We build optical measuring cells that foundries and car-body plants put at the end of their lines.
We need a six-axis industrial arm on a pedestal that carries a 3D scanner round the part under test.

1. Volume is 400 a year. Works cost is to stay under EUR 20,000, without the scanner and our control cabinet.
2. Reach is 1,853 mm to the wrist centre. Payload is 25 kg at the tool flange, with its centre up to 100 mm in front of it. Scanner and mount count as payload.
3. The three main axes must reach 180°/s and the wrist axes 360°/s. The arm must swing through at least 300° about its pedestal.
4. It must return to a taught viewpoint within ±0.1 mm.
5. The tool flange follows ISO 9409-1-50-4-M6. The scanner is about 600 mm long and weighs 11 kg. It has four M6 threads on a 32 x 124 mm rectangle and a 62 mm spigot, and needs 24 V, 100 W and a data line.
6. The air holds dust and coolant mist, and cells are hosed down. The arm must meet IP65.
7. The pedestal must stand within 900 x 900 mm and may be bolted to the concrete. The arm alone must weigh under 250 kg, the limit of our installers' hoists.
8. Our separate cabinet supplies 400 V, 24 V, 5 V and control lines. Everything must unplug at the arm's foot. We also need switched air at 5 bar near the wrist.
9. A fitter must be able to change any drive motor with the arm standing and its joints together.
10. A runaway of the base, shoulder or elbow axis at full load and speed must be stopped mechanically, and cheap parts must put it right.
11. The maker has general machining, sheet metal, welding, painting and assembly. It buys from foundries, forges, moulders, gear cutters, heat treaters, platers, electronics firms and catalogue suppliers.

**Design reasoning**

**What the payload asks of each axis**

The shoulder sets the scale. I estimate the links with their drives at 45, 28, 21 and 5 kg. With the arm stretched level, their centres lie 0.45, 0.95, 1.35 and 1.80 m from J2, and the payload lies at 1.97 m. The torque is 9.81 x (45 x 0.45 + 28 x 0.95 + 21 x 1.35 + 5 x 1.80 + 25 x 1.97) = 1,310 N m. The same sum about the elbow gives 410 N m. At the wrist, 25 kg lies 200 mm from J5, which is 49 N m.

The reach follows from the link lengths. The shoulder stands 75 mm out, the upper arm is 905 mm long, and the forearm is 865 mm long with a 120 mm offset: 75 + 905 + √(865² + 120²) = 1,853 mm.

**Forks instead of links side by side**

Links bolted side by side need only one bearing each, but their cables must then pass through the reducer or hang outside. Large hollow reducers cost more. I make the turret and upper arm into forks. One ear takes a plain cycloidal reducer, and the other takes a hollow trunnion with a bearing and the cables. The ears stand 242 mm apart and the hubs are 236 mm wide.

**Closed castings under the hoist's limit**

The links are sand castings in A356, heat treated to T6 at the foundry. Die casting cannot form their closed rooms, which need sand cores. Iron of the same shape weighs 2.7 times as much, and only about 25 kg is in hand under the 250 kg limit. Main walls are 6 to 8 mm, covers 5 mm, draft is generally 1.5°, and machined faces get 3 mm of stock. Flat nitrile gaskets seal the covers.

**Three heavy joints**

| Axis | Motor | Ratio | Rated torque | Needed at rest | Motor speed |
|---|---|---|---|---|---|
| J1 | 2 kW | 139.7 | 740 N m | none | 4,770 rpm at 205°/s |
| J2 | 3 kW | 144.6 | 1,470 N m | 1,310 N m | 4,940 rpm at 205°/s |
| J3 | 1.3 kW | 135 | 560 N m | 410 N m | 5,850 rpm at 260°/s |

J2 carries the arm without a balancer, which saves weight and a wearing part.

J1 needs a free centre for the cables, so its motor stands 90 mm beside the axis and drives a 25:95 gear pair. The order of the stages matters. The pair has 0.12 mm of backlash at a 71 mm radius. Ahead of the 36.75:1 reducer, this becomes 0.12 / 71.25 / 36.75 x 1,853 = 0.085 mm at full reach. Behind the reducer it would be 3.1 mm.

The spur gears are 42CrMo4, tempered first and finish-hobbed last. No quench then distorts the flanks, and tooth grinding is saved. They are nitrided outside.

The J3 motor lies inside the elbow. The trunnion there has a 138 mm bore, so the motor comes out through it while the joint stays together, once the harness has been drawn out of that bore.

**Keeping motors out of the wrist**

A motor in line with J6 is 120 mm long and would push the flange out by about that much. J5 would then carry 25 x 9.81 x 0.32 = 78 N m, against a rating of 63. So both wrist motors lie across the forearm and drive toothed belts. J5 has an 80:1 strain-wave unit. J6 goes on through a cross shaft, spiral mitre gears in oil and a 33:1 planetary unit, which is cheaper than a hollow wrist.

J4 uses a hollow strain-wave unit behind a 41:65 gear pair. Its own bearing is rated for 580 N m of tilt. The forearm puts about 300 N m on it at rest, but an estimated 1,120 N m at J3's peak. The forearm therefore hangs on a separate crossed roller bearing rated for 3,150 N m. Its hub and housing are 7075 aluminium.

**Stops that fold**

At full load and 205°/s the arm holds about ½ x 200 kg m² x 3.58² = 1,300 J about J2. A rigid stop that gives 2 mm would put 650 kN into the castings. I use steel tubes that flatten over about 20 mm at an estimated 70 kN. J3 has a steel eye that folds, and J1 a pin that bends. All three can be unbolted and renewed.

**Cables inside, scanner lead outside**

The motor cables run through the centres of J1 and J4 and through the trunnions of J2 and J3. At J3 they lie in two turns round an acetal drum. From turret to forearm the scanner's lead runs in a 38 mm conduit outside, with 930 mm free over J2 and 1,620 mm over J3 and J4. Taking it inside all the way would need a hollow J6 drive. A panel at the base holds all connectors to the cabinet. A valve in the forearm switches the air.

**A pedestal that does not lean**

A 250 x 250 x 8 mm steel column, 855 mm tall, carries the arm. At 1,310 N m it tilts by 1.31 x 10⁶ x 855 / (210,000 x 7.5 x 10⁷) = 0.07 mrad, or 0.15 mm at the payload. A 150 mm section would lean five times as far. The frame is welded S235, and the arm's seat is ground after welding. The sheet panels carry no load.

The floor plate is 786 mm square. The whole weighs about 500 kg, and the arm stands off its centre. Towards the nearer edge the weight therefore resists less than 500 x 9.81 x 0.393 = 1,930 N m. J2's peak is 3,750 N m, so ten M16 anchors hold the plate. Their pull in a J2 runaway must still be checked against the buyer's concrete.

**Building and servicing it**

The arm is built on a stand that leaves the base open from below: waist drive, turret, base, upper arm, elbow, forearm, wrist. The harness goes in next, then the covers. The finished arm is lifted by two lugs onto two dowels, and scanner, conduit and panels follow.

The J1 motor lifts out through a hatch between the ears. J2's lies under a shoulder cover, J4's behind the elbow cap, and those of J5 and J6 under the belt covers.

**Check against the brief**

1. Cost: not costed. Sand castings, hobbed gears, plain reducers at J2 and J3 and the outside conduit serve it. The parts must be priced before release.
2. Reach: met, 1,853 mm. Payload: met at rest, with J2 at 1,310 of 1,470 N m, J5 at 49 of 63 and J4, with the wrist bent, at 49 of 64. The scanner's own centre lies about 200 mm in front of the flange, beyond the 100 mm of the brief, but with its mount it asks only 12 x 9.81 x 0.3 = 35 N m. A 25 kg load on top of the scanner would ask about 1,550 N m of J2, which is too much.
3. Speed: met, 205°/s at the slowest main axis and 415°/s at the slowest wrist axis, though not together with full rated torque. Lifting the stretched arm at 180°/s takes 1,310 x 3.14 = 4.1 kW from J2's 3 kW motor, whose heating over a cycle must be worked out. Swing: met, 340°.
4. Repeatability: to be tested. The planetary unit and keyed mitres give J6 the most backlash. All six axes' play must be summed at the scanner, and the mitres shimmed closer if needed.
5. Flange: met, four M6 on 50 mm and a 31.5 mm bore. Scanner: met, four M6 on 32 x 124 mm, a 62 mm bore, and 100 / 24 = 4.2 A and data by its lead.
6. IP65: to be tested. At J5 one bearing has only its own seals against spray. If it leaks, it needs a lip seal.
7. Floor space: met, about 800 mm with grommet and screw heads. Arm mass: met on estimate, 210 kg budgeted and about 225 kg when the links are summed. It must be weighed.
8. Supplies: met, all at one panel behind the back of the hood, with air at the forearm's end.
9. Motor change: met by layout for J1, J2, J5 and J6, with upper arm and forearm first slung from a hoist, since the brakes leave with the motors. The load comes off the flange before J4's, J5's or J6's motor does. To be tested for J3 and J4. The J3 motor fills the trunnion's bore, so the harness beyond the elbow must first be unplugged and drawn back, and the J4 motor must pass the harness.
10. Runaway: the stopping is to be tested, since the folding forces are only calculated. J1 meets about as much energy as J2, and the bending of its pin and the strength of the cast lug that strikes it must still be worked out. The cheap repair is missed at J2: its hub bearing takes about half of the 70 kN, against a rating of 18.3 kN, and can be renewed only with the upper arm out of the turret. The blow also tilts the J1 bearings with about 70 x 0.2 = 14 kN m, against 4.9 kN m allowed momentarily, so the J1 reducer may have to be renewed too. At J3 the blow is about 35 x 0.163 = 5.7 kN m. About three quarters of it tilts the forearm's crossed roller bearing, which is rated for 3.15 kN m and may also have to be renewed. Before release, softer buffers with a longer stroke must replace the J2 tubes and the J3 eye and keep the blow within all these ratings, and a limit switch must cut J2's drive ahead of its buffers, since drive and weight together can push with 3,750 + 1,310 = 5,060 N m. This costs travel at both joints, at each end of J2 at least 1,300 / (4,900 - 1,310) = 0.36 rad, or 21°. The model still has the folding tubes and eye, and lacks the limit switch.

Other points remain:
- With the scanner on, the controller narrows J2, J3 and J5, since the scanner would otherwise strike the arm or pedestal.
- J4 to J6 have no hard stops, so an overrun can tear the cables. The buyer must confirm safe limits in the controller.
- Harness, conduit and lead bend tightly near the ends of travel, which shortens their life. Longer loops or narrower travel must mend this before release.
- The J1 bearings see an estimated 3,850 N m at J2's peak, against 4,900 allowed momentarily.
- The first upper arm and forearm castings are X-rayed at their thick places, where pores may hide.

design.py (build123d, millimetres) builds the pieces and their assembly, and ends with product, the parts list, where each made piece names the folder of its shop programs. Its other words: bodies: what moves as one, the first standing still; joins: how the copies of a body hold; joints: a tree, each at 0 in the pose drawn; couples: gears, screws, belts and cables; order: each copy with the way it comes from, and how far; show: about six seconds of the product at work; stands: false if it is held, hung or bolted down; mounted: what a wall, door or bench holds; yearly: how many are made in a year; spec: the ratings, loads, sizes and flows of such a product; drives: what moves each axis; tools: tool points with their payload; harnesses: wires and cables with their ends, holds and runs, cut to length. Part 1 of 5:

FILE: design.py
"""Six-axis industrial arm (25 kg, 1853 mm reach) with a fringe-projection scanner, on its pedestal."""

import math
from bisect import bisect
from collections import namedtuple
from functools import cache
from itertools import accumulate

from build123d import *


# A ring or row of screws: places on the joint face, thread, length, and the thickness under the head
Bolts = namedtuple("Bolts", "points m length grip kind", defaults=["ISO4762"])
PITCH = {3: 0.5, 4: 0.7, 5: 0.8, 6: 1, 8: 1.25, 10: 1.5, 12: 1.75, 16: 2}
PLUG_PITCH = {8: 1, 12: 1.5, 20: 1.5}  # DIN 906 taper plugs, which come tight flush with the face
CLEAR = {3: 3.4, 4: 4.5, 5: 5.5, 6: 6.6, 8: 9, 10: 11, 12: 13, 16: 18}
CAP_HEAD = {3: (5.5, 2.5), 4: (7, 3), 5: (8.5, 4), 6: (10, 5), 8: (13, 6), 10: (16, 8), 12: (18, 10), 16: (24, 14)}  # across, key
BUTTON_HEAD = {4: (7.6, 2.5), 5: (9.5, 3), 6: (10.5, 4)}
LEAD = 0.5  # lead-in of seats and spigots
FIT, WIDE_FIT = 0.04, 0.1  # play of a spigot and of a large one, taken off the shaft
TIGHT, SLIP = 0.04, 0.02  # one ring of a bearing is pressed, the other slides
STEEL_TIGHT = 0.012  # a thin ring on or in steel: k5, N6
FLOAT = 0.5  # play of what finds its place by a bearing
DOWEL_SLOT = 2  # a slot that clocks a piece on a dowel is so much longer than wide
SEAL_GRIP = 0.6  # a lip seal is smaller than its shaft
STOCK = 3  # left on cast faces for machining
DRAFT, BLEND = 1.5, 6
GASKET_T, GASKET = 1, 0.8  # free and squeezed
GASKET_INSET, GASKET_W = 0.8, 13


def polar(r, angle, x=0, y=0):
    return x + r * math.cos(math.radians(angle)), y + r * math.sin(math.radians(angle))


def ring(d, count, start=0):
    return tuple(polar(d / 2, start + 360 * k / count) for k in range(count))


def corners(x, y):
    return (x, y), (-x, y), (-x, -y), (x, -y)


def oblong(length, width, r):
    return tuple((x, y, r) for x, y in corners(length / 2 - r, width / 2 - r))


def grown(circles, by):
    return tuple((x, y, r + by) for x, y, r in circles)


def both_sides(*points):
    return tuple((x, side * y) for x, y in points for side in ((1, -1) if y else (1,)))


# ---- Axes
MOUNT_Z = 900  # the base's foot above the floor
SHOULDER_X, SHOULDER_Z = 75, 650
ARM_L, ELBOW_Z, FOREARM_L, FLANGE_X = 905, 120, 865, 100
POSE = dict(J1=53, J2=40, J3=75.5, J4=35, J5=90, J6=75)  # J2 from upright, J3 from the stretched arm
TRAVEL = dict(J1=(-170, 170), J2=(-100, 140), J3=(-137, 166), J4=(-200, 200), J5=(-145, 145), J6=(-270, 270))  # of the bare arm
SPEED = dict(J1=205, J2=205, J3=260, J4=415, J5=415, J6=880)
HUB_Y, FORK_Y = 118, 121  # half widths of a hub and of the gap between the ears, at J2 and J3
WALL, COVER_WALL = 7, 5
RIM_W, RIM_T = 15, 12  # the land on which a cover sits
SPOT_D, GEAR_POCKET, J3_POCKET, J4_POCKET, J6_POCKET = 16, 10, 14, 9, 9  # pockets of screw heads
PLUG, WIDE_PLUG, GREASE_WAY = Bolts(((0, 0),), 8, 8, 0, "DIN906"), Bolts(((0, 0),), 12, 10, 0, "DIN906"), 6  # grease goes in at one end of a reducer and out at the other

# ---- Pedestal
CABINET_W, CABINET_X, CABINET_Y = 790, -25, -180
CABINET_TOP, CABINET_SEAM, LID_LIP = 1200, 865, 32
SHEET, SHEET_R, SEAM, RETURN_W = 2, 2, 1.5, 42
LID_HOLE = 350
ENTRY_D, ENTRY_Z = 110, 120  # for the controller's cables
GROMMET = [(98, -4, 2), (124, -4, 2), (124, 0), (ENTRY_D, 0), (ENTRY_D, SHEET), (115, SHEET), (108, SHEET + 5), (98, SHEET + 5, 2)]
FRAME_W = CABINET_W - 2 * SHEET  # frame and column
FLOOR_T, ANCHOR_D, ANCHORS = 20, 18, (*corners(165, 165), *ring(330, 4), (-315, -470), (265, -470))  # about J1
FLOOR_WINDOW, FLOOR_WINDOW_Y = (480, 250, 40), -195  # where the plate carries nothing
COLUMN_W, COLUMN_WALL, COLUMN_R = 250, 8, 16
GUSSET, GUSSET_T, GUSSET_PITCH = ((8, 0), (75, 0), (75, 15), (15, 180), (0, 180), (0, 8)), 10, 140
TABLE_W, TABLE_T, TABLE_HOLE = 370, 24.5, 120
POST_W, POST_T = 60, 6
POST_L = CABINET_TOP - 2 * SHEET - 1 - FLOOR_T
RAIL_L, RAIL_H, TOP_RAIL_H = FRAME_W - 2 * POST_W, 100, 40
RAIL_Z, TOP_RAIL_Z = 856, FLOOR_T + POST_L - TOP_RAIL_H / 2
BEARER_L, BEARER_Y = FRAME_W - 2 * POST_T, -300
HOOD_SCREWS = ((-285, 887), (285, 887))  # across from the middle, height above the floor
SKIRT_SCREWS = ((-295, 825), (0, 825), (295, 825))
POST_SCREWS = tuple((x, z) for x in (-342, 342) for z in (85, 435, 785))
POST_HOLES = tuple((FRAME_W / 2 + x, z - FLOOR_T) for x, z in POST_SCREWS if x < 0)
PANEL_SCREW, PANEL_HOLE = Bolts((), 6, 8, SHEET, "ISO7380"), 7
HOOD_SPAN, SKIRT_SPAN = (CABINET_SEAM + SEAM, CABINET_TOP - LID_LIP - SEAM), (2, CABINET_SEAM - SEAM)
FLAT_HALF, SIDE_HALF, LID_HALF = FRAME_W / 2, CABINET_W / 2 - RETURN_W - SEAM, FRAME_W / 2 - SHEET_R
COLUMN_L = MOUNT_Z - TABLE_T - FLOOR_T
LID_SCREWS = tuple((x, 1183) for x in (-280, -90, 90, 280))

# ---- Base, hidden by the hood
FOOT_W, FOOT_T, FOOT_R = 343, 24, 24
FOOT_BOLTS = Bolts(corners(145, 145), 16, 45, 25)
FOOT_DOWELS, FOOT_DOWEL, FOOT_DOWEL_DEPTH = ((110, 155), (-110, -155)), (12, 30), 18  # they stay in the table, and the arm is set down on them
FOOT_SEAT_Z, FOOT_SEAT_D, FOOT_WASHER = 22, 36, (17, 30, 3)
BASE_H, BASE_D, BASE_WALL = 318, 342, 8
DECK_Z0, DECK_Z1, DECK_HOLE, DECK_SEAT = 135, 169, 100, 164
DRAIN_D, DRAIN_ANGLE = 8, -60  # lets out at the deck what runs in between base and turret
BOX_X, BOX_Y, BOX_H, BOX_FLANGE = -290, 121, 156, (17, 272)
PANEL_RIM, PANEL_T, PANEL_WINDOW = oblong(262, 148, 14), 5, (224, 120)
PANEL_BOLTS = Bolts(both_sides((-122, 65), (0, 67), (122, 65)), 5, 12, PANEL_T + GASKET)
HATCH_D, HATCH_HOLE, HATCH_Z, HATCH_T = 300, 268, 7, 2
HATCH_BOLTS = Bolts(ring(285, 12), 5, 10, HATCH_T + GASKET, "ISO7380")
STOP_X, STOP_Z, STOP_BOSS, STOP_SEAT, STOP_ROOM = -207, 238, (108, 100), (34, 12), (92, 28, 10)
# J1 meets its stop at 171 degrees. The pin bears the drive's peak torque, bends under an overrun, and is renewed from outside
STOP_PIN = [(0, -76), (16, -76, 1), (24, -15), (28, -12), (STOP_SEAT[0] - 0.2, -12, LEAD), (STOP_SEAT[0] - 0.2, 0), (94, 0), (94, 14, 1), (0, 14)]  # turned outlines: diameter, height, chamfer
STOP_BOLTS = Bolts(ring(72, 4, 45), 12, 35, 14)
POWER_AT, BATTERY_AT, SIGNAL_AT, USER_AT, AIR_AT = (-60, 0), (68, 0), (0, 40), (0, 0), (0, -40)
EARTH_AT, SCREEN_AT = (-99, -45), (-27, 50)
HOUSING_CUT = (35, 86)  # heavy-duty bulkhead housing, size 16 B
HOUSING_BOLTS = Bolts(corners(16, 51.5), 4, 10, 5)
LEVER_W, LEVER_Y, LEVER_L, LEVER_Z = 57, 32, 30, 20  # its two locking levers
SOCKET_HOLE, SOCKET_BOLTS = 20, Bolts(corners(9.9, 9.9), 3, 8, 3)  # M23 flange socket
AIR_THREAD, AIR_PITCH = 12, 1
INSERT_DEPTH, SOCKET_TAIL = 16, 10
EARTH_BOLT, EARTH_WASHER, EARTH_BOSS = Bolts(((0, 0),), 5, 10, 1.6, "ISO7380"), (5.3, 10, 0.6), 18
BASE_LUG_AT, BASE_LUG, BASE_LUG_T, BASE_LUG_PITCH = (-104, -20, 85), (30, 54), 12, 28  # clamp and earth screw face the panel's window
SERVICE_PULL = 150  # the panel comes out so far with all its wires on
CASE_W, CASE_R, CASE_IN, CASE_OUT, CELL_D, CELL_L, CELLS = 75, 8, 46, 20, 33, 61.5, corners(18, 18)  # IEC R20 cells
CASE_BOLTS = Bolts(corners(28, 45), 4, 8, 4)
CASE_CAP_BOLT = Bolts(((0, 0),), 4, 12, 3)
PANEL_CUTS = ((POWER_AT, HOUSING_CUT, 3, HOUSING_BOLTS), (BATTERY_AT, (CASE_W + 1, CASE_W + 1), CASE_R, CASE_BOLTS))
BOARD_W, BOARD_T, BOARD_R, BOARD_POST = 70, 1.6, 3, 6
BOARD_BOLTS, BOARD_HOLE = Bolts(corners(29, 29), 3, 8, BOARD_T), 3.2

# ---- Servo motors with brake and absolute encoder
Motor = namedtuple("Motor", "size pilot bolts shaft reach key tip stator brake encoder cap socket")
MOTORS = dict(
    J1=Motor(100, 95, Bolts(ring(115, 4, 45), 6, 20, 10), 19, 35, (6, 6, 22), 6, 122, 32, 28, 72, 24),
    J2=Motor(130, 110, Bolts(ring(145, 4, 45), 8, 25, 14), 24, 40, (8, 7, 32), 6, 122, 36, 28, 84, 30),
    J3=Motor(100, 95, Bolts(ring(115, 4, 45), 6, 20, 10), 19, 30, (6, 6, 22), 6, 96, 28, 24, 72, 14),
    wrist=Motor(60, 50, Bolts(ring(70, 4, 45), 5, 12, 7), 14, 30, (5, 5, 20), 0, 68, 28, 24, 56, 11),
)
PILOT_H, COLLAR_H, TIP_DEPTH = 3, 4, 17  # spigot and shaft shoulder above the motor's face; thread in the shaft's end
KEY_DEPTH = {4: (2.5, 1.8), 5: (3, 2.3), 6: (3.5, 2.8), 8: (4, 3.3)}  # DIN 6885: in the shaft, in the hub
CORD, GROOVE_DEPTH, GROOVE_W, MOTOR_O_RING, J4_MOTOR_O_RING = 2, 1.6, 2.7, 90, 45  # O-rings

# ---- Cycloidal reducers; heights from the carrier's face
Cycloid = namedtuple("Cycloid", "carrier body flange z0 z1 length bore case_bolts carrier_bolts ratio")
CARRIER_WASHER, WAIST_WASHER = (13, 30, 6), (10.5, 25, 4)  # DIN 7349, under heads that would sink into the casting
REDUCERS = dict(
    J1=Cycloid(170, 199, 250, 28, 50, 70, 66, Bolts(ring(228, 12, 15), 10, 40, 22), Bolts(ring(135, 9), 12, 55, 30 + CARRIER_WASHER[2]), 36.75),
    J2=Cycloid(160, 190, 238, 14, 34, 82, 24, Bolts(ring(216, 12, 15), 10, 40, 20), Bolts(ring(90, 12, 15), 12, 30, 12), 144.6),
    J3=Cycloid(110, 140, 183, 28, 46, 70, 20, Bolts(ring(165, 12, 15), 8, 40, 24), Bolts(ring(76, 9), 10, 70, 57), 135),
)
INPUT_GEARS = dict(J2=(35, 104, Bolts(((0, 0),), 6, 80, 64)), J3=(30, 91, Bolts(((0, 0),), 6, 75, 61)))  # hub, length, axial bolt
J2_SEAL, J2_SEAL_Z, J3_SEAL, J3_SEAL_Z = (35, 52, 7), 20.5, (30, 47, 7), 17.5
CARRIER_WAY = dict(J1=(72, 60), J2=(70, 0), J3=(45, 60))  # the grease hole through each carrier: radius, angle

# ---- J1 drive
J1_Z, J1_INPUT_D, J1_INPUT_Z = 165, 90, 86
GEAR_BEARING, GEAR_BEARING_Z, WAIST_SEAL = (60, 78, 10), 257, (60, 80, 8)
PINION_WASHER, J1_PINION_BOLT = (6.6, 26, 3), Bolts(((0, 0),), 6, 16, 3)
WAIST_Z0, WAIST_Z1, WAIST_Z2, WAIST_D, WAIST_BODY = 215, 265, 285, 316, 250
WAIST_BORES = ((199, 23), (152, 57), (80, 65.5), (64, 70))  # reducer, gear, seal, tube: diameter, depth
PINION_HOLE = 48
WAIST_R, WAIST_SPOT = 145, 30
WAIST_BOLTS = Bolts(both_sides(*(polar(WAIST_R, a) for a in (15, 45, 75, 105, 140))), 10, 45, WAIST_Z2 - WAIST_Z1 + WAIST_WASHER[2])
WAIST_DOWELS, DOWEL_D, DOWEL_L = ring(2 * WAIST_R, 2, 90), 8, 20
STOP_LUG, STOP_LUG_Z = ((152, 11, 3), (120, 8, 3), (120, -8, 3), (152, -11, 3)), 220
J1_INLET_Z, J1_OUTLET_Z, J1_OUTLET_ANGLE, J1_ACCESS = 153, 254, -120, 24  # the outlet stands behind a hole in the base when J1 is at 0
J1_INLET_DEPTH, J1_OUTLET_DEPTH = 112, 54
Gears = namedtuple("Gears", "module pinion wheel")
J1_GEARS, J4_GEARS, BACKLASH = Gears(1.5, 25, 95), Gears(1, 41, 65), 0.06  # finish-hobbed last, in steel tempered to 32 HRC: no quench distorts the flanks
J1_CENTRES, J4_CENTRES = (g.module * (g.pinion + g.wheel) / 2 for g in (J1_GEARS, J4_GEARS))
CENTRE_GEAR_Z, CENTRE_GEAR_T = 249, 18
CENTRE_GEAR = [(110, 2), (110, 0, LEAD), (145.5, 0), (145.5, CENTRE_GEAR_T), (78 - STEEL_TIGHT, CENTRE_GEAR_T, LEAD), (78 - STEEL_TIGHT, 8), (73, 8), (73, 2)]
CENTRE_GEAR_BOLTS = Bolts(ring(97, 6), 5, 20, 10.5)
J1_PINION_TEETH = (12, 32)
J1_PINION = [(19, 0, LEAD), (31, 0, LEAD), (31, 12), (40.5, 12), (40.5, 32), (19, 32, LEAD)]
WAIST_TUBE = [(54, -6, 1), (94, -6, LEAD), (94, 0), (66 - FIT, 0), (66 - FIT, 8, LEAD), (63, 8), (63, 92), (60 - SLIP, 92), (60 - SLIP, 126, 1), (54, 126, 1)]
WAIST_TUBE_BOLTS = Bolts(ring(80, 4, 45), 5, 16, 6)
# The cables slide on a liner at each mouth of the tube. It is pressed in, and its barb snaps into a groove, which holds it when it is cold
LINER_D, BARB_D, BARB_Z, BARB_PLAY, BARB_GROOVE_D, BARB_GROOVE_W = 54.1, 54.7, 16.5, 0.2, 55, 3
WAIST_LINER = [(50, -20, 0.8), (53.4, -20), (BARB_D, -BARB_Z - 1), (BARB_D, -BARB_Z), (LINER_D, -BARB_Z), (LINER_D, 0), (62, 0), (62, 5, 1.5), (50, 5, 3)]
BARB_GROOVES = WAIST_TUBE[0][1] + BARB_Z - BARB_PLAY, WAIST_TUBE[-1][1] - BARB_Z + BARB_PLAY - BARB_GROOVE_W
MAST_W, MAST_T, MAST_H, MAST_FOOT, MAST_X, MAST_Y = 56, 6, 110, 34, 24, -36
MAST_BOLTS, MAST_HOLE = Bolts(((-18, 22), (18, 22)), 6, 16, MAST_T), (12, 98)
ACCESS_PLUG = Bolts(((0, 0),), 20, 10, 0, "DIN906")  # in the turret's far wall, in line with the screw of the mast's clamp

# ---- Turret. Outlines are belts round circles: x, z, radius
TURRET_Y = 165
TURRET_SIDE = ((SHOULDER_X, SHOULDER_Z, 141), (-101, 458, 49), (-113, 372, 58), (94, 372, 58), (127, 460, 51))
TURRET_CROWN = ((0, 6), (150, 2.8), (TURRET_Y + STOCK, -0.5))  # y, growth of the outline
TURRET_BOWL = ((172, 323), (200, 337), (232, 385), (252, 450))  # radius, z
NECK_D, NECK_BORE, NECK_Z, NECK_NOTCH = 318, 258, 321, (-147, 56)
SHOULDER_RIM = ((0, 0, 140), (-176, -192, 48), (52, -190, 50))  # about J2
SHOULDER_BOLTS = Bolts((*(polar(133, a) for a in (0, 60, 120)), (-141, 5), (-198, -139), (-207, -217), (-58, -233), (80, -223), (109, -124)), 6, 20, 7)  # all pockets open to the rim
MOTOR_COVER_TOP, MOTOR_COVER_H = ((0, 2, 56), (-62, -140, 20), (22, -146, 14)), 96
CABLE_COVER_TOP, CABLE_COVER_H = ((0, 0, 116), (-174, -190, 26), (52, -190, 26)), 46
PLATE_AT, PLATE_L, PLATE_H, PLATE_R, PLATE_T = (-SHOULDER_X, 349 - SHOULDER_Z), 150, 32, 14, 2
PLATE_BOLTS = Bolts(((-63, 0), (63, 0)), 6, 10, PLATE_T)
LUG_X, LUG_Y, LUG_Z, LUG_W, LUG_H = -72, 143, 685, 40, 60
LUG_BOLTS = Bolts(((0, -18), (0, 18)), 8, 16, MAST_T)
STAY_OUTLINE, STAY_CLIP = ((14, 64, 10), (-40, 64, 10), (-12, -22, 8), (12, -22, 8)), (12, 60)
GAP_Z, MOTOR_HATCH_X, MOTOR_HATCH, MOTOR_HATCH_T = 468, -87, (134, 190), 10  # the J1 motor and its four bolts lift out between the ears
GAP_KNEE, GAP_FOOT = 30, (260, 272)  # before the knee, the floor between the ears falls away
GAP_FLOOR, GAP_R, EAR_WALL = 12, 10, 1.4 * WALL  # that floor, its fillet to the ears, and their inner wall
EAR_WEB_X, EAR_WEB_R = -80, 20  # at the rear, each ear's inner wall runs on down to the neck
MOTOR_HATCH_RIM = oblong(*MOTOR_HATCH, 14)
MOTOR_HATCH_BOLTS = Bolts(both_sides((-40, 88), (18, 88)), 5, 20, MOTOR_HATCH_T + GASKET, "ISO7380")  # all behind the upper arm's hub
# J2 meets a steel tube half a degree past each end of its range. It bears the drive's peak torque, flattens at about 70 kN,
# takes the 1300 J of an overrun at full load and speed in 20 mm, and is renewed from outside
BUFFER_D, BUFFER_WALL, BUFFER_L, BUFFER_POCKET = 40, 4, 140, 11
REAR_BUFFER_X, FRONT_BUFFER_X, BUFFER_RIB = -39, 120, (14, 85)  # on the hatch; down from the knee, over a rib
REAR_RIB_Y, REAR_RIB_T = 64, 10  # two ribs lead the rear buffer's load from the hatch down to the neck
SILL_X, SILL_H, SILL_RELIEF = MOTOR_HATCH_X - MOTOR_HATCH[0] / 2 + GASKET_W, 30, 108  # a beam over both, relieved round the J1 motor, carries the hatch's rear edge
BUFFER_BOLTS = Bolts(both_sides((0, 55)), 5, 12, 3.5, "ISO7380")
LIFT_LUG, LIFT_LUG_Y, LIFT_LEAN = ((-10, -4, 4), (-22, -28, 4), (14, -16, 4), (14, -4, 4)), 158, -23  # on each ear, about its thread
LIFT_AT, LIFT_BOLT = (-10, 143, 772), Bolts(((0, 0),), 12, 18, 0)  # for a swivel lifting ring
OUTLET_AT, OUTLET_SEAT = (-125, -150), 44  # scanner socket on the far cover

# ---- J2 drive
J2_MOTOR_Y, J2_Y, EAR_BOSS_Y = -63, -35, 143
CUP_D, CUP_FLANGE = 192, 236
MOTOR_CUP = [(172, -94, 1), (CUP_FLANGE, -94, 1), (CUP_FLANGE, -80, LEAD), (CUP_D - WIDE_FIT, -80), (CUP_D - WIDE_FIT, -56, LEAD), (190, -56), (190, 32, 1), (160, 32, LEAD),
             (160, 28), (52, 28, LEAD), (52, J2_SEAL_Z), (42, J2_SEAL_Z), (42, 16), (110, 16), (110, 0, LEAD), (172, 0)]
J2_INLET_R, J2_INLET_DEPTH, J2_CROSSING = 75.5, 23, (12, 12)  # midway between motor and wall; a pocket leads over to the carrier's grease way
CUP_BOLTS = Bolts(ring(215, 12, 15), 10, 35, 14)
TRUNNION_Y, TRUNNION_D, TRUNNION_FLANGE = 135, 104, 134
TRUNNION = [(86, -6, 4), (TRUNNION_FLANGE, -6, LEAD), (TRUNNION_FLANGE, 0), (TRUNNION_D - FLOAT, 0), (TRUNNION_D - FLOAT, 14, LEAD), (100 - SLIP, 14), (100 - SLIP, 43, 1), (86, 43, 4)]
TRUNNION_BOLTS = Bolts(ring(119, 6, 30), 6, 20, 6)
HUB_BEARING, HUB_SEAL, HUB_SEAT, HUB_BOSS_Y, HUB_SHOULDER = (100, 125, 13), (100, 125, 12), 25, 90, 118
# The elbow's trunnion is wide enough for the J3 motor to come out through it
ELBOW_TRUNNION_D, ELBOW_TRUNNION_FLANGE, J3_PASSAGE = 154, 184, 138
ELBOW_BEARING, ELBOW_SEAL, ELBOW_SHOULDER = (150, 176, 13), (150, 180, 12), 169
ELBOW_TRUNNION = [(J3_PASSAGE, -6, 4), (ELBOW_TRUNNION_FLANGE, -6, LEAD), (ELBOW_TRUNNION_FLANGE, 0), (ELBOW_TRUNNION_D - FLOAT, 0), (ELBOW_TRUNNION_D - FLOAT, 14, LEAD),
                  (ELBOW_BEARING[0] - SLIP, 14), (ELBOW_BEARING[0] - SLIP, 43, 1), (J3_PASSAGE, 43, 3)]
ELBOW_TRUNNION_BOLTS = TRUNNION_BOLTS._replace(points=ring(169, 6, 30))

# ---- Upper arm. Rows: x, y from, y to, half height, fullness of the section
ARM_ROWS = tuple((x, -w, w, h, n) for x, w, h, n in (
    (0, 145, 136, 8), (40, 145, 131, 7.5), (140, 126, 104, 4.4), (245, 101, 88, 3.2), (400, 92, 80, 3),
    (500, 108, 80, 3.2), (580, 144, 80, 3.6), (680, 198, 93, 5.5), (790, 214, 116, 6.5), (870, 216, 131, 7), (ARM_L, 216, 134, 7)))
EAR_Y = 175
CROTCH = (215, 296)  # radii about J3 at which the gap starts to close, and ends
RELIEF_R, RELIEF_SPAN, RELIEF_TURN = 100, (120, 440), 5  # takes the forearm at both ends of J3, with the stroke of the buffer
EAR_RIM = ((0, 0, 127), (-205, 35, 42), (-212, 0, 40), (-205, -35, 42))  # about J3
EAR_BOLTS = Bolts(both_sides((120, 0), polar(120, 50), (-74, 105), (-224, 64.5)), 5, 16, 8)
EAR_COVER_TOP, EAR_COVER_H = ((0, 0, 110), (-188, 38, 26), (-196, 0, 26), (-188, -38, 26)), 36
# The near ear's cover carries a drum on the axis of J3, round which the harness coils
DRUM_D, DRUM_L, DRUM_BORE, DRUM_PAD, DRUM_BOLTS = 70, 132, 50, (50, 15), Bolts(ring(34, 3), 5, 16, 8)
CABLE_DRUM = [(0, 0), (DRUM_D, 0, 2), (DRUM_D, DRUM_L, 4), (DRUM_BORE, DRUM_L), (DRUM_BORE, DRUM_BOLTS.grip), (0, DRUM_BOLTS.grip)]
CHAMBER_D, CHAMBER_Y = 246, 54  # round the J2 reducer
HAND_HOLE_X, HAND_HOLE_Y, HAND_HOLE = 290, 108, (124, 90)
HAND_HOLE_RIM, HAND_HOLE_WAY = oblong(*HAND_HOLE, 14), grown(oblong(*HAND_HOLE, 24), -14)
HAND_HOLE_BOLTS = Bolts(corners(48, 38), 5, 12, PLATE_T + GASKET, "ISO7380")
J2_OUTLET_Y, J2_OUTLET_RIB, J2_OUTLET_DEPTH = 50, 20, 46
ARM_RIB_X, ARM_RIB_T, ARM_RIB_WINDOW, ARM_RIB_WINDOW_Y = 226, 12, (100, 70, 34), 20  # behind the places that meet the J2 buffers

# ---- Elbow and J3, J4 drives; inside. Rows: x, z from, z to, half width, fullness
ELBOW_ROWS = ((-118, -20, 205, 96, 4.5), (-40, -20, 222, 98, 4), (40, -5, 226, 98, 3.2), (130, 28, 217, 92, 2.5), (206, 38, 202, 82, 2))
BARREL_R, NOSE_X = 100, 203
BACK_TILT, BACK_D = 15, 102  # the face of the elbow cap: its lean, its distance from J3
ELBOW_RIM = ((42, 52, 46), (-42, 52, 46), (-42, -42, 46), (42, -42, 46))
ELBOW_RIM_Z = 92
ELBOW_BOLTS = Bolts(((81, 5), polar(39, 45, 42, 52), polar(39, 135, -42, 52), (-81, 5), polar(39, 225, -42, -42), polar(39, 315, 42, -42)), 5, 16, 7)
ELBOW_CAP_H = 14
J3_MOTOR_Y, J3_Y, J3_FLANGE_D = 90, 115, 180
J3_FLANGE = [(95, 0, LEAD), (J3_FLANGE_D - WIDE_FIT, 0, 1), (J3_FLANGE_D - WIDE_FIT, 12, LEAD), (J3_FLANGE_D - 3, 12), (J3_FLANGE_D - 3, 28, LEAD), (110, 28, LEAD), (110, 25), (47, 25, LEAD), (47, J3_SEAL_Z), (36, J3_SEAL_Z), (36, 4), (95, 4)]
J3_FLANGE_BOLTS = Bolts(ring(160, 12, 15), 8, 35, 19)
J3_SEAT_Y = J3_Y + REDUCERS["J3"].z0
J3_OUTLET_Z, J3_OUTLET_DEPTH, J3_ACCESS = 17, 47, 13
# A sleeve on the elbow meets an eye of the steel buffer in the far ear half a degree past each end of the range. The eye bears the drive's peak torque,
# folds at about 35 kN, takes the 400 J of an overrun at full load and speed in 12 mm, and is unbolted under the gear cover
J3_STOP_R, J3_STOP_ANGLE, J3_STOP_Y, J3_STOP_BOSS = 163, 31, 98, 54
J3_STOP_D, J3_STOP_DEPTH, J3_STOP_BOLT = 30, 34, Bolts(((0, 0),), 8, 55, 43)
STOP_SLEEVE = [(9, 0), (J3_STOP_D - FIT, 0, LEAD), (J3_STOP_D - FIT, 54, LEAD), (14, 54), (14, J3_STOP_BOLT.grip), (9, J3_STOP_BOLT.grip)]
J3_BUFFER_R, J3_BUFFER_T, J3_EYES, J3_EYE_D, J3_EYE_WALL = 159, 20, ring(72, 2), 42, 7
J3_BUFFER_PAD, J3_BUFFER_SPOT = (48, 124, 4), 34
J3_BUFFER_BOLTS = Bolts(both_sides((0, 16)), 12, 45, J3_SEAT_Y - FORK_Y + CARRIER_WASHER[2])
CAP_H = 38
GREASE_CAP = [(140, 0, 1), (183, 0, LEAD), (183, 6, LEAD), (149, 6), (149, CAP_H, 2), (0, CAP_H), (0, 30), (140, 30)]
BLANK_HOLE = 20  # in the gear cover, over the cap's grease inlet
BLANK = [(0, -7), (23, -7, 1.4), (23, -COVER_WALL), (BLANK_HOLE, -COVER_WALL), (BLANK_HOLE, 0), (26, 0), (26, 2, 1), (0, 2)]
J4_MOTOR_X, J4_WALL_X, J4_X, J4_RATIO = 117, 126, 183, 50
ROLL_UNIT_OD = 147  # flange diameter
ROLL_UNIT_FT = 11  # flange thickness
ROLL_UNIT_PCD = 132  # flange bolt circle
ROLL_UNIT_N = 12  # flange screws
ROLL_UNIT_HOLE = 5.5  # flange screw holes
ROLL_UNIT_BODY = 115  # body diameter below and above the flange, h7 below
ROLL_UNIT_DEPTH = 32.5  # body below the seat
ROLL_UNIT_TOP = 24  # body above the seat
ROLL_UNIT_OUTZ = 30  # output face above the seat
ROLL_UNIT_L = 70.5  # length of the hollow shaft, which is the length over all
ROLL_UNIT_BORE = 36  # free bore for cables
ROLL_UNIT_SHAFT = 44  # shaft diameter at the output
ROLL_UNIT_OUTD = 97  # output face diameter
ROLL_UNIT_OPCD = 72  # output bolt circle
ROLL_UNIT_ON = 12  # output threads
ROLL_UNIT_OM = 5  # output thread
ROLL_UNIT_IND = 54  # input end diameter, h7
ROLL_UNIT_IPCD = 45  # input bolt circle
ROLL_UNIT_IM = 4  # input threads, six, for a pulley or rotor
J4_INPUT_Z, J4_SEAL = ROLL_UNIT_OUTZ + 1 - ROLL_UNIT_L, (30, 40, 7)
J4_CASE_BOLTS = Bolts(ring(ROLL_UNIT_PCD, ROLL_UNIT_N), 5, 35, 24)
J4_OUT_BOLTS, J4_CLOCK = Bolts(ring(ROLL_UNIT_OPCD, ROLL_UNIT_ON), ROLL_UNIT_OM, 60, 52), 15  # through ring, forearm and hub
ROLL_SEAT, PRESSURE_RING, RING_SEAT, RING_BOSS = 56, (56.5, 82, 3), 86, 112  # a steel ring spreads the screws' load over a milled seat
ROLL_DOWELS, ROLL_DOWEL, ROLL_DOWEL_DEPTH = ring(ROLL_UNIT_OPCD, 2, 180 / ROLL_UNIT_ON), (4, 24), 7  # they line up hub, forearm and ring
# The forearm hangs on a crossed roller bearing of its own; heights above the reducer's seat
ROLL_BEARING, ROLL_BEARING_Z, ROLLER_CIRCLE, ROLLER_V = (80, 165, 22), 31, 124, 6.2
ROLL_OUTER_BOLTS, ROLL_OUTER_POCKET = Bolts(ring(148, 10, 15), 5, 25, 16.6), 9.5
ROLL_INNER_BOLTS = Bolts(ring(97, 10), 5, 20, 6.5)
ROLL_HOUSING_Z = NOSE_X + 1 - J4_X
ROLL_HOUSING = [(ROLL_UNIT_BODY + FIT, ROLL_UNIT_FT, LEAD), (142, ROLL_UNIT_FT, LEAD), (142, ROLL_HOUSING_Z), (165, ROLL_HOUSING_Z), (171, ROLL_BEARING_Z), (171, 54, LEAD),
                (ROLL_BEARING[1] + FIT, 54, LEAD), (ROLL_BEARING[1] + FIT, ROLL_BEARING_Z), (134, ROLL_BEARING_Z), (134, ROLL_UNIT_OUTZ), (ROLL_UNIT_BODY + FIT, ROLL_UNIT_OUTZ)]
# The hub's tail is faced to the measured step between inner ring and reducer, so that neither bearing pulls on the other
ROLL_HUB_D, ROLL_HUB_L, ROLL_HUB_TAIL = 112, 35, ROLL_BEARING_Z + ROLL_BEARING[2] - ROLL_UNIT_OUTZ
ROLL_TAIL_D = ROLL_BEARING[0] - WIDE_FIT  # the tail swells when the cable tube is pressed in
ROLL_HUB = [(62, 0), (ROLL_TAIL_D, 0, LEAD), (ROLL_TAIL_D, ROLL_HUB_TAIL), (ROLL_HUB_D - WIDE_FIT, ROLL_HUB_TAIL, LEAD), (ROLL_HUB_D - WIDE_FIT, ROLL_HUB_L, LEAD),
            (ROLL_SEAT, ROLL_HUB_L, LEAD), (ROLL_SEAT, 4, LEAD), (62, 4)]
J4_GEAR_BOLTS = Bolts(ring(45, 6), 4, 12, 8)
J4_MOTOR_BOLTS = MOTORS["wrist"].bolts._replace(length=14)
J4_OPENING, J4_PINION_HOLE = ((0, 0, 36.5), (0, J4_CENTRES, 24)), 44  # in the gear chamber's wall, about J4
J4_GROOVE, J4_LAP = grown(J4_OPENING, 4.5), grown(J4_OPENING, 10)
J4_LAND = ((47, -16, 9), (47, 30, 9), J4_LAP[1], (-47, 30, 9), (-47, -16, 9), J4_LAP[0])
J4_PLATE = ((47, -16, 8), (47, 30, 8), (25, J4_CENTRES + 25, 5.5), J4_LAP[1], (-25, J4_CENTRES + 25, 5.5), (-47, 30, 8), (-47, -16, 8), J4_LAP[0])
J4_PLATE_BOLTS, J4_DOWELS, J4_WALL = Bolts(((47, -16), (47, 30), (-47, 30), (-47, -16)), 6, 20, J4_WALL_X - J4_MOTOR_X), ((47, 7), (-47, 7)), 12
J4_PORT_X, J4_PORT_Y, J4_PORT_BOSS, J4_PORT_DEPTH = 152, 89.5, 18, 16
J4_GEAR_TEETH = (-2.5, 9.5)
J4_GEAR = [(ROLL_UNIT_IND + FIT, 0), (ROLL_UNIT_IND + FIT, -2.5, LEAD), (67, -2.5), (67, 9.5), (55, 9.5), (55, 8), (36, 8), (36, 0)]
J4_PINION_TEETH = (12, 26)
J4_PINION = [(14, 0, LEAD), (30, 0, LEAD), (30, 12), (43, 12), (43, 26), (14, 26, LEAD)]
SET_SCREW, SET_SCREW_Z = Bolts(((0, 0),), 4, 6, 0, "ISO4026"), 6
ROLL_TUBE = [(26, -103, 0.4), (29.96, -103, 0.6), (29.96, 2), (60, 2), (60, 4), (ROLL_SEAT + 0.08, 4), (ROLL_SEAT + 0.08, 17, LEAD), (26, 17, 0.4)]
ROLL_LINER = [(23, -15, LEAD), (26.1, -15, LEAD), (26.1, 0), (29, 0), (29, 4, LEAD), (23, 4, 2)]

# ---- Forearm
FOREARM_X, FOREARM_Y, FLOOR_Y, YOKE_Y = 238, 98, 70, 56
CROWN_X, CROWN_Y, TIP_X = 728, 118, 26  # both sides step out to a crown over the wrist; the tip's centre lies beyond J5
FOREARM_ROWS = tuple((x, -w, w, h, n) for x, w, h, n in (
    (FOREARM_X - STOCK, 85, 85, 2), (275, 91, 85, 2.3), (340, 93, 76, 3), (400, 96, 73, 3.4), (490, 108, 72, 5.9), (600, 110, 72, 6.8), (712, 110, 73, 7.4)))
CROWN_ROWS = tuple((x, -CROWN_Y, CROWN_Y, 72, 6.7) for x in (CROWN_X, FOREARM_L + TIP_X))
YOKE_X, YOKE_WALL = 752, 10
ROLL_HUB_X = J4_X + ROLL_UNIT_OUTZ + ROLL_HUB_L
RING_X = J4_X + ROLL_UNIT_OUTZ + J4_OUT_BOLTS.grip - PRESSURE_RING[2]
FOREARM_HOLE_X = 337  # a hand hole on the far side, for the J4 screws
# The belt covers are slices of the forearm's own skin, and lie flush in a rebate. Outlines about J5
REBATE_X, REBATE_SEAM = 483, 1
BULKHEAD_X, BELT_FLOOR_L = REBATE_X - (WALL - 1), 404  # the belts' pockets are closed off one wall behind the rebate's step
BELT_RIM, BELT_EDGE = (((TIP_X, 0, 66.5), (-265, 32, 30), *((REBATE_X + REBATE_SEAM + r - FOREARM_L, side * (58 - r), r) for side in (1, -1)), (-265, -32, 30)) for r in (16, 3))
BELT_POCKET = ((TIP_X, 0, 55.5), (-265, 27, 24), (-357, 34, 12), (-357, -34, 12), (-265, -27, 24))
BELT_BOLTS, BELT_SPOT = Bolts(both_sides(polar(61, 32, TIP_X), (-8, 60.5), (-172, 58), (-337, 53)), 5, 12, 4.5, "ISO7380"), 10.5
BELT_ROOMS = tuple((((TIP_X, 0, r), (x, half, 16), (x, -half, 16)), y) for r, x, half, y in (  # outline, y of the ceiling
    (46, -348, 23, 103.5), (48, -312, 25, 105), (45, -118, 27, 112.5)))
CONDUIT_SEAT, LEAD_SEAT = (46, -10), (36, -4)  # spot faces for the clips: diameter, from the screw
SIDE_WINDOWS = dict(J5=((-165, 7, 74, 84), (-320, 0, 92, 88)), J6=((-250, 7, 74, 84), (-160, -18, 54, 62)))  # x, y, length, height
END_CAP = (85, 10)  # closes the core's hole in the yoke
VALVE_AT, VALVE_SIZE, VALVE_PORTS = (-245, 46), (56, 18, 28), (-22, -8)
VALVE_BOLTS = Bolts(((-18, 0), (14, 0)), 4, 16, 10)
AIR_PORTS = ((12, -56), (33, -48))  # tool air; the valve's exhaust, led out of the sealed arm

# ---- Wrist
WRIST_UNIT = dict(out_d=60, body=86, flange=107, nose=6, z0=20, z1=28, length=38, collar=40, shaft=12, end=52.5)  # the outside of both wrist reducers
J5_RATIO, J6_RATIO, WRIST_KEY_Z = 80, 33, 46
WAVE_GENERATOR_D, SUN_GEAR_D = 57.6, 14
WRIST_CASE_BOLTS = Bolts(ring(96, 8, 22.5), 5, 16, 8)
J5_OUT_BOLTS = Bolts(ring(42, 8, 22.5), 6, 20, 12)
J5_Y, WRIST_Y, WRIST_R, WRIST_BORE, WRIST_NOSE, NOSE_BORES = 50, 54, 52, 58, 109, (11, 54)
WRIST_PLUGS = PLUG._replace(points=((-18, 0), (18, 0)))  # to fill and drain the mitre gears' oil bath
J6_X = FLANGE_X - 14
TOOL_FLANGE = [(60, 0), (60, -2, 0.3), (63, -2), (63, 14, LEAD), (31.5, 14, LEAD), (31.5, 8), (0, 8), (0, 0)]  # ISO 9409-1-50-4-M6
TOOL_BOLTS, TOOL_DOWEL, TOOL_DOWEL_D, TOOL_DOWEL_DEPTH = Bolts(ring(50, 4, 45), 6, 20, 11), (25, 0), 6, 6.5
J6_OUT_BOLTS = Bolts(ring(45, 8, 22.5), 5, 16, 8.5)
WRIST_BEARING, WRIST_BEARING_Y, SHAFT_BEARING = (80, 100, 10), 60, (12, 28, 8)
SHAFT_SEAT, SHAFT_SEAL, SHAFT_SEAL_Z = SHAFT_BEARING[1] - STEEL_TIGHT, (16, 30, 7), 88
WRIST_TRUNNION = [(SHAFT_SEAT, 46, LEAD), (WRIST_BORE - FIT, 46, 1), (WRIST_BORE - FIT, WRIST_Y), (80 + STEEL_TIGHT, WRIST_Y, 1), (80 + STEEL_TIGHT, FLOOR_Y), (86, FLOOR_Y), (86, 74, LEAD),
                  (40, 74), (40, SHAFT_SEAL_Z, LEAD), (SHAFT_SEAL[1], SHAFT_SEAL_Z, LEAD), (SHAFT_SEAL[1], 81), (SHAFT_SEAT, 81, 0.3), (SHAFT_SEAT, 72), (24, 72), (24, 54), (SHAFT_SEAT, 54)]
WRIST_TRUNNION_BOLTS = Bolts(ring(69, 6, 30), 4, 30, 20)
MITRE = dict(module=2, teeth=25, face=10, spiral=35, hub=30, back=45.5)
MITRE_SHIM = (12, 18, 0.5)  # DIN 988; its thickness is picked to set the mesh
CROSS_SHAFT = [(0, 33.5), (11.98, 33.5, LEAD), (11.98, 80), (SHAFT_SEAL[0], 80), (SHAFT_SEAL[0], 90, 0.8), (11.98, 90), (11.98, 102.5, LEAD), (0, 102.5)]
CROSS_KEYS, SHAFT_BEARING_Z, MITRE_SEAT, END_WASHER = (40, 96), (46, 72), 33, (4.3, 16, 1.5)
BEARING_SPACER = [(12.2, 0), (16, 0), (16, 18), (12.2, 18)]
SHAFT_KEY, END_SCREW = (4, 4, 10), Bolts(((0, 0),), 4, 10, 1.5, "ISO7380")
BELT_PITCH, BELT_W, BELT_BACK, BELT_LAND, PULLEY_Y, PULLEY_W = 5, 9, 1.17, 0.57, 90, 13  # HTD 5M
BELT_TOOTH = ((0.58, 1.94), (1.07, 1.6), (1.44, 0.97), (1.6, 0))
PULLEY_HUB, PULLEY_HUB_D = 8, 30
WRIST_TEETH, MOTOR_TEETH, BELT_TEETH, BELT_CENTRES = 24, dict(J5=24, J6=24), dict(J5=90, J6=124), dict(J5=165, J6=250)
MOTOR_PLATE, MOTOR_PLATE_T, MOTOR_PLATE_HOLE, SLOT_L = (110, 66, 5), 5, 50.4, 4
MOTOR_PLATE_BOLTS = Bolts(corners(45, 23), 5, 16, MOTOR_PLATE_T)

# ---- Scanner; x is the way it looks, z leads away from the flange
ADAPTER_H, ADAPTER_L, ADAPTER_W, STEM_D, STEM_BORE = 100, 144, 90, 70, 62
SCANNER_BOLTS, SCANNER_DOWEL = Bolts(corners(16, 62), 6, 20, 10), (0, 62)  # a straight driver passes the wrist's nose
ADAPTER_BACK = ADAPTER_H - SCANNER_BOLTS.grip
ADAPTER = [(0, -5), (31.5 - FIT, -5, LEAD), (31.5 - FIT, 0), (STEM_D, 0, LEAD), (STEM_D, ADAPTER_BACK, 2), (ADAPTER_L, ADAPTER_BACK, LEAD), (ADAPTER_L, ADAPTER_H, LEAD),
           (STEM_BORE, ADAPTER_H, LEAD), (STEM_BORE, TOOL_BOLTS.grip), (0, TOOL_BOLTS.grip)]
# The housing's sections: x, z from, z to, half width, corner radius, lean
SCANNER_ROWS = ((-400, 27, 189, 78, 7, -13), (-393, 19, 197, 85, 12, -13), (-290, 10, 230, 85, 14, 0), (-130, 6, 216, 80, 16, 0), (70, 8, 190, 74, 20, 0),
                (166, 8, 174, 72, 24, 0), (190, 34, 164, 62, 32, 0))
SCANNER_SEAM_ROW, SCANNER_SEAM = 3, 2  # between the head and the rear cover
PROJECTOR_X, PROJECTOR_Z = -110, 104
BEZEL, BEZEL_RIM = (106, 98, 34, 10), 12  # across, high, corner, long
BEZEL_WINDOW = BEZEL[0] - 2 * BEZEL_RIM, BEZEL[1] - 2 * BEZEL_RIM, BEZEL[2] - BEZEL_RIM
# Both cameras turn in, so that their axes cross on the work, 580 mm before the lenses
LENS_X, LENS_Y, CAMERA_Z, TOE_IN = 168, 145, 141, 14
CAMERA_L, CAMERA_BODY, CAMERA_W = 196, 126, 62
CAMERA_FINS, CAMERA_FIN, CAMERA_KNOB = (-13, 0, 13), (5, 76), (20, 104)  # the knob: diameter, from the back
LENS = [(0, CAMERA_BODY), (54, CAMERA_BODY), (54, 150), (62, 150, 1), (62, 168, 1), (52, 168), (52, 176), (58, 182), (58, CAMERA_L, 1), (50, CAMERA_L), (46, CAMERA_L - 7), (0, CAMERA_L - 3)]

CAMERA_PLUG, PLUG_LEAD = (22, 34, 34), (9, 44)  # wide, high, long; diameter, reach
# Each camera stands on an arm, in a cage of round bar: a hoop round its back, a collar round its lens. Sizes from the camera's back
HOOP_D, HOOP_Z, HOOP_X, HOOP_L = 12, 58, -2, 140
COLLAR_X, COLLAR_W, COLLAR_T, COLLAR_BORE = CAMERA_BODY, 72, 10, 55
CAMERA_ARM_X, CAMERA_ARM = 46, (80, 46, 20)  # long, high, corner
GUARD_X, GUARD_ROWS = 118, ((-72, 10, 4), (-56, 21, 13), (-25, 27, 18), (10, 31, 24), (45, 26, 18), (70, 12, 5))  # on the near cage: x, half width, height
GUARD_CREASE_X, GUARD_CREASE = -22, 2
SCANNER_SOCKET, SOCKET_POD = (-330, 0, -6), (36, 44, 30)  # wide, high, long
VENT_LENGTHS, VENT_PITCH, VENT_W, VENT_AT, VENT_FLOOR, VENT_RISE = range(56, 37, -3), 13, 7, (-109, 57), 70, 1
SCANNER_RIBS = ((((-110, 66, 7), (20, 70, 13), (140, 34, 9)), 10), (((36, 68, 13), (40, 75, 28), (42, 74, 52)), 7))  # three points of an arc, diameter

# ---- Wrist stay: holds the scanner's lead between J5 and J6. It stands on the J6 reducer's flange, and is flat enough to pass the yoke at both ends of J5
WRIST_STAY_T, WRIST_STAY_R, WRIST_STAY_X = 5, 5, J6_X - WRIST_UNIT["z0"]
WRIST_STAY_BEND, WRIST_STAY_ROOT, WRIST_STAY_CLIP = WRIST_STAY_R + WRIST_STAY_T, (44, 54), (149, 82)
WRIST_STAY_HEEL = WRIST_STAY_BEND - WRIST_STAY_T / 2
WRIST_STAY_FOOT = ((54, 0), (54, 28, 8), (30, 50, 8), (9, 50, 3), (9, 20), (44, 5), (44, 0))  # outlines from the bend: x, y, corner radius
WRIST_STAY_BLADE = ((54, 0), (54, 60, 5), (160, 60, 8), (160, 84, 8), (38, 84, 14), (38, 22, 6), (44, 12, 6), (44, 0))
J6_CASE_BOLTS = WRIST_CASE_BOLTS._replace(points=WRIST_CASE_BOLTS.points[2:])
WRIST_STAY_BOLTS = WRIST_CASE_BOLTS._replace(points=WRIST_CASE_BOLTS.points[:2], length=20, grip=WRIST_CASE_BOLTS.grip + WRIST_STAY_T)

# ---- Cable clips: bundle diameters
WAIST_BUNDLE, ARM_BUNDLE, FOREARM_BUNDLE, CONDUIT, SCANNER_LEAD = 23, 17, 13, 38, 7.5
CLIP_WALL, CONDUIT_CLIP_W, CONDUIT_LEANS = 2.8, 24, (18, -12, -23)
CLIP_SEAT, COVER_BOSS, CLIP_BOLT = 26, 10, Bolts(((0, 0),), 6, 12, 2.2)
MAST_CLIP_BOLT = CLIP_BOLT._replace(length=8)


# ---- Frames of the links. In each, y runs along the level axes, away from the viewer
TURRET = Pos(0, 0, MOUNT_Z) * Rot(0, 0, POSE["J1"])
BASE = Pos(0, 0, MOUNT_Z)
ARM = TURRET * Pos(SHOULDER_X, 0, SHOULDER_Z) * Rot(0, POSE["J2"] - 90, 0)
ELBOW = ARM * Pos(ARM_L, 0, 0) * Rot(0, POSE["J3"], 0)
FOREARM = ELBOW * Pos(0, 0, ELBOW_Z) * Rot(POSE["J4"], 0, 0)
WRIST = FOREARM * Pos(FOREARM_L, 0, 0) * Rot(0, POSE["J5"], 0)
TOOL = WRIST * Rot(POSE["J6"], 0, 0)


def face(at, way, across):
    """A place whose z is the outward way of a face."""
    return Plane(at, x_dir=across, z_dir=way).location


def up(z, x=0, y=0):
    return Pos(x, y, z)


def down(z, x=0, y=0):
    return face((x, y, z), (0, 0, -1), (1, 0, 0))


def near(y, x=0, z=0):
    return face((x, y, z), (0, -1, 0), (1, 0, 0))


def far(y, x=0, z=0):
    return face((x, y, z), (0, 1, 0), (1, 0, 0))


def front(x, y=0, z=0):
    return face((x, y, z), (1, 0, 0), (0, 1, 0))


def rear(x, y=0, z=0):
    return face((x, y, z), (-1, 0, 0), (0, -1, 0))


def spin(angle):
    return Rot(0, 0, angle)


def flipped(points):
    """A pattern as seen from its other side."""
    return tuple((x, -y, *rest) for x, y, *rest in points[::-1])


OVER = Rot(180, 0, 0)
SHOULDER = (SHOULDER_X, SHOULDER_Z)
PANEL_FACE = rear(BOX_X, 0, BOX_H / 2)
LUG_FACE = rear(LUG_X, LUG_Y, LUG_Z)
MOTOR_HATCH_FACE = up(GAP_Z + 2, MOTOR_HATCH_X)
STOP_FACE = rear(STOP_X, 0, STOP_Z)
DRAIN_FACE = spin(DRAIN_ANGLE) * front(BASE_D / 2 + 3, 0, DECK_Z1 + DRAIN_D / 2 + LEAD)
FRONT_BUFFER = up(GAP_Z, GAP_KNEE) * Rot(0, math.degrees(math.atan2(GAP_Z - GAP_FOOT[1], GAP_FOOT[0] - GAP_KNEE)), 0) * Pos(FRONT_BUFFER_X, 0)
LIFT_FACES = [Pos(LIFT_AT[0], side * LIFT_AT[1], LIFT_AT[2]) * Rot(0, LIFT_LEAN, 0) for side in (-1, 1)]
J3_STOP_FACE = far(J3_STOP_Y, *polar(J3_STOP_R, J3_STOP_ANGLE))
J3_BUFFER_FACE = near(FORK_Y, ARM_L) * spin(J3_STOP_ANGLE + 90 - sum(TRAVEL["J3"]) / 2) * Pos(0, J3_BUFFER_R)
J3_BUFFER_BACK = J3_BUFFER_FACE * down(FORK_Y - J3_SEAT_Y)
WAIST_MAST = Pos(MAST_X, MAST_Y) * spin(180)
ACCESS_FACE = far(TURRET_Y, MAST_X - MAST_HOLE[0], WAIST_Z2 + MAST_HOLE[1])
# One dowel each places base, turret and J4 motor plate, and a spigot each end of the adapter; the dowel that clocks them lies in a slot that points there
FOOT_SLOT = face((*FOOT_DOWELS[1], 0), (0, 0, -1), (*FOOT_DOWELS[0], 0))
J4_SLOT = up(J4_PLATE_BOLTS.grip, *J4_DOWELS[1]) * Pos(-DOWEL_SLOT / 4, 0)  # set outward, away from the O-ring's groove
WAIST_SLOT = down(WAIST_Z2) * Pos(WAIST_DOWELS[1]) * spin(90)
TOOL_SLOT, SCANNER_SLOT = down(0, *TOOL_DOWEL), up(ADAPTER_H, *SCANNER_DOWEL) * spin(90)
DRUM_SEAT = down(EAR_COVER_H - DRUM_PAD[1])
FOREARM_HOLE = far(FOREARM_Y, FOREARM_HOLE_X)
# Mouths of the grease ports, each on its own piece
J1_INLET, J1_OUTLET = spin(CARRIER_WAY["J1"][1]) * front(BASE_D / 2 + 3, 0, J1_INLET_Z), spin(J1_OUTLET_ANGLE) * front(WAIST_BODY / 2 + 1, 0, J1_OUTLET_Z - WAIST_Z0)
J1_ACCESS_FACE = spin(J1_OUTLET_ANGLE) * front(BASE_D / 2 + 2, 0, J1_OUTLET_Z)
J2_INLET, J2_OUTLET = down(0, 0, -J2_INLET_R), rear(1 - ARM_ROWS[0][3], J2_OUTLET_Y)
J2_CROSSING_MOUTH = up(J2_Y - J2_MOTOR_Y, 0, -CARRIER_WAY["J2"][0])
J3_INLET, J3_OUTLET = up(CAP_H, 0, 50), spin(CARRIER_WAY["J3"][1]) * front(J3_FLANGE_D / 2 - 2, 0, J3_OUTLET_Z)
J3_ACCESS_FACE = far(J3_MOTOR_Y) * J3_OUTLET * up(12)
J4_PORTS = [near(-J4_PORT_Y, J4_PORT_X, ELBOW_Z), far(J4_PORT_Y, J4_PORT_X, ELBOW_Z)]
BASE_LUG_FACE = rear(*BASE_LUG_AT)
BASE_EARTH, ARM_EARTH = BASE_LUG_FACE * Pos(0, BASE_LUG_PITCH / 2), far(-68, HAND_HOLE_X + 22, -16)
BACK_FACE = Rot(0, BACK_TILT, 0) * rear(-BACK_D, 0, ELBOW_RIM_Z)
J4_WALL_FACE = rear(J4_WALL_X, 0, ELBOW_Z)
FAR_SHOULDER_BOLTS = SHOULDER_BOLTS._replace(points=flipped(SHOULDER_BOLTS.points))
BELT_SIDE = dict(J5=far(FLOOR_Y, FOREARM_L), J6=near(-FLOOR_Y, FOREARM_L))
BELT_COVER_Y = FOREARM_Y + GASKET
BELT_COVER_FACE = far(BELT_COVER_Y, FOREARM_L)
# Seats of the cable clips: the screw is at the origin, the bundle runs along y on its -x side
BASE_CLIP = BASE_LUG_FACE * Pos(0, -BASE_LUG_PITCH / 2) * spin(90)
TURRET_CLIP = far(TURRET_Y, 55, 518) * spin(17)
ARM_CLIP = far(0, HAND_HOLE_X - 20, -16) * spin(90)
EAR_CLIP = near(-152, 735, -20) * spin(-65)
ELBOW_CLIP = rear(-34, -56, 70) * spin(180)
FOREARM_CLIP = far(-11, 512) * spin(90)
ARM_CONDUIT = far(HUB_Y, 480) * spin(72)
BELT_CONDUIT = up(108 - BELT_COVER_Y, -228, 40) * spin(-38)
BELT_CLIP = up(CROWN_Y - 1 - BELT_COVER_Y, -100, 13) * spin(90)
NECK_CLIP = down(ADAPTER_BACK, *flipped([SCANNER_DOWEL])[0]) * spin(90)
WRIST_CLIP = near(-WRIST_STAY_T / 2, *WRIST_STAY_CLIP) * spin(-90)
SHOULDER_MAST, EAR_MAST = spin(3) * up(CABLE_COVER_H, 0, -117), up(EAR_COVER_H, 60, 35) * spin(122)
EAR_CONDUIT = spin(85) * up(EAR_COVER_H, -100)

# ---- Features that many pieces share. They work on the piece that is being built
BELOW, ABOVE = (Align.CENTER, Align.CENTER, Align.MAX), (Align.CENTER, Align.CENTER, Align.MIN)
CUT = Mode.SUBTRACT


def spots(place, points):
    return Locations(*(place * Pos(x, y) for x, y in points))


def holes(place, points, d, depth):
    with spots(place, points):
        Cylinder(d / 2, depth, align=BELOW, mode=CUT)


def thread_depth(bolts):
    return bolts.length - bolts.grip + (3 if bolts.kind == "DIN906" else math.ceil(3 * PITCH[bolts.m]) / 2)


def tapped(place, bolts, through=0):
    """Tapped holes under a joint face; a blind one is drilled two pitches deeper."""
    holes(place, bolts.points, bolts.m, through or thread_depth(bolts))
    if not through:
        holes(place, bolts.points, bolts.m - PITCH[bolts.m], thread_depth(bolts) + 2 * PITCH[bolts.m])


def port(place, depth, plug=PLUG):
    """A drilled way, with the thread for its plug."""
    holes(place * up(STOCK), plug.points, plug.m, thread_depth(plug) + STOCK)
    holes(place, plug.points, plug.m - PLUG_PITCH[plug.m], depth)


def drill_point(place, d, depth):
    with Locations(place * up(-depth)):
        Cone(0, d / 2, 0.3 * d, align=BELOW, mode=CUT)


def drilled(place, bolts, pocket=0, deep=0):
    """Clearance holes above a joint face, with pockets for the heads."""
    holes(place * up(bolts.grip), bolts.points, CLEAR[bolts.m], bolts.grip)
    if pocket:
        holes(place * up(bolts.grip + deep), bolts.points, pocket, deep)


def disc(place, d, z0, z1, mode=Mode.ADD):
    with Locations(place * up(z0)):
        Cylinder(d / 2, z1 - z0, align=ABOVE, mode=mode)


def pad(place, length, width, r, z0, z1, mode=Mode.ADD):
    add(prism(place, oblong(length, width, r), z0, z1), mode=mode)


def block(x0, x1, y0, y1, z0, z1, mode=Mode.ADD):
    with Locations((x0, y0, z0)):
        Box(x1 - x0, y1 - y0, z1 - z0, align=Align.MIN, mode=mode)


def bore(place, d, depth):
    """A seat with its lead-in."""
    with Locations(place):
        Cylinder(d / 2, depth, align=BELOW, mode=CUT)
        Cone(d / 2 - LEAD, d / 2 + LEAD, 2 * LEAD, align=BELOW, mode=CUT)


def faced(place, d, height=STOCK + 1):
    disc(place, d, 0, height, CUT)


def hub_keyway(d, width, z0, z1):
    block(0, d / 2 + KEY_DEPTH[width][1], -width / 2, width / 2, z0, z1, CUT)


def key_seat(d, key, z):
    """Where a key lies in its shaft."""
    return face((d / 2 - KEY_DEPTH[key[0]][0], 0, z), (1, 0, 0), (0, 0, 1))


def shaft_keyway(d, key, z):
    with BuildSketch(Plane(key_seat(d, key, z))) as slot:
        SlotOverall(key[2], key[0])
    extrude(slot.sketch, key[1], mode=CUT)


def dowel_slot(place, d, depth):
    """Close on a dowel's flanks, and free along x."""
    with BuildSketch(Plane(place)) as slot:
        SlotCenterToCenter(DOWEL_SLOT, d + FIT)
    extrude(slot.sketch, -depth, mode=CUT)


def contour(profile):
    """The corners (radius, height) of a turned outline, with its chamfers."""
    points, out = [Vector(p[0] / 2, p[1]) for p in profile], []
    for k, (p, row) in enumerate(zip(points, profile)):
        sides = points[k - 1], points[(k + 1) % len(points)]
        out += [p + (q - p).normalized() * row[2] for q in sides] if len(row) > 2 else [p]
    return [(p.X, p.Y) for p in out]


def turned(profile, mode=Mode.ADD):
    with BuildSketch(Plane.XZ) as half:
        Polygon(*contour(profile), align=None)
    revolve(half.sketch, Axis.Z, mode=mode)


def arcs(circles):
    """The belt round circles that are listed anticlockwise: start, middle and end of each one's arc."""
    ways = []
    for (x, y, r), (u, v, s) in zip(circles, circles[1:] + circles[:1]):
        ways.append(math.degrees(math.atan2(v - y, u - x) - math.acos((r - s) / math.hypot(u - x, v - y))))
    return [[polar(r, a + (b - a) % 360 * t, x, y) for t in (0, 0.5, 1)] for (x, y, r), a, b in zip(circles, ways[-1:] + ways, ways)]


def belt_round(circles, z=0):
    turns = [[(*p, z) for p in arc] for arc in arcs(circles)]
    return Wire([e for a, b in zip(turns, turns[1:] + turns[:1]) for e in (Edge.make_three_point_arc(*a), Edge.make_line(a[2], b[0]))])


def prism(place, circles, z0, z1):
    return place * Solid.extrude(Face(belt_round(circles, z0)), (0, 0, z1 - z0))
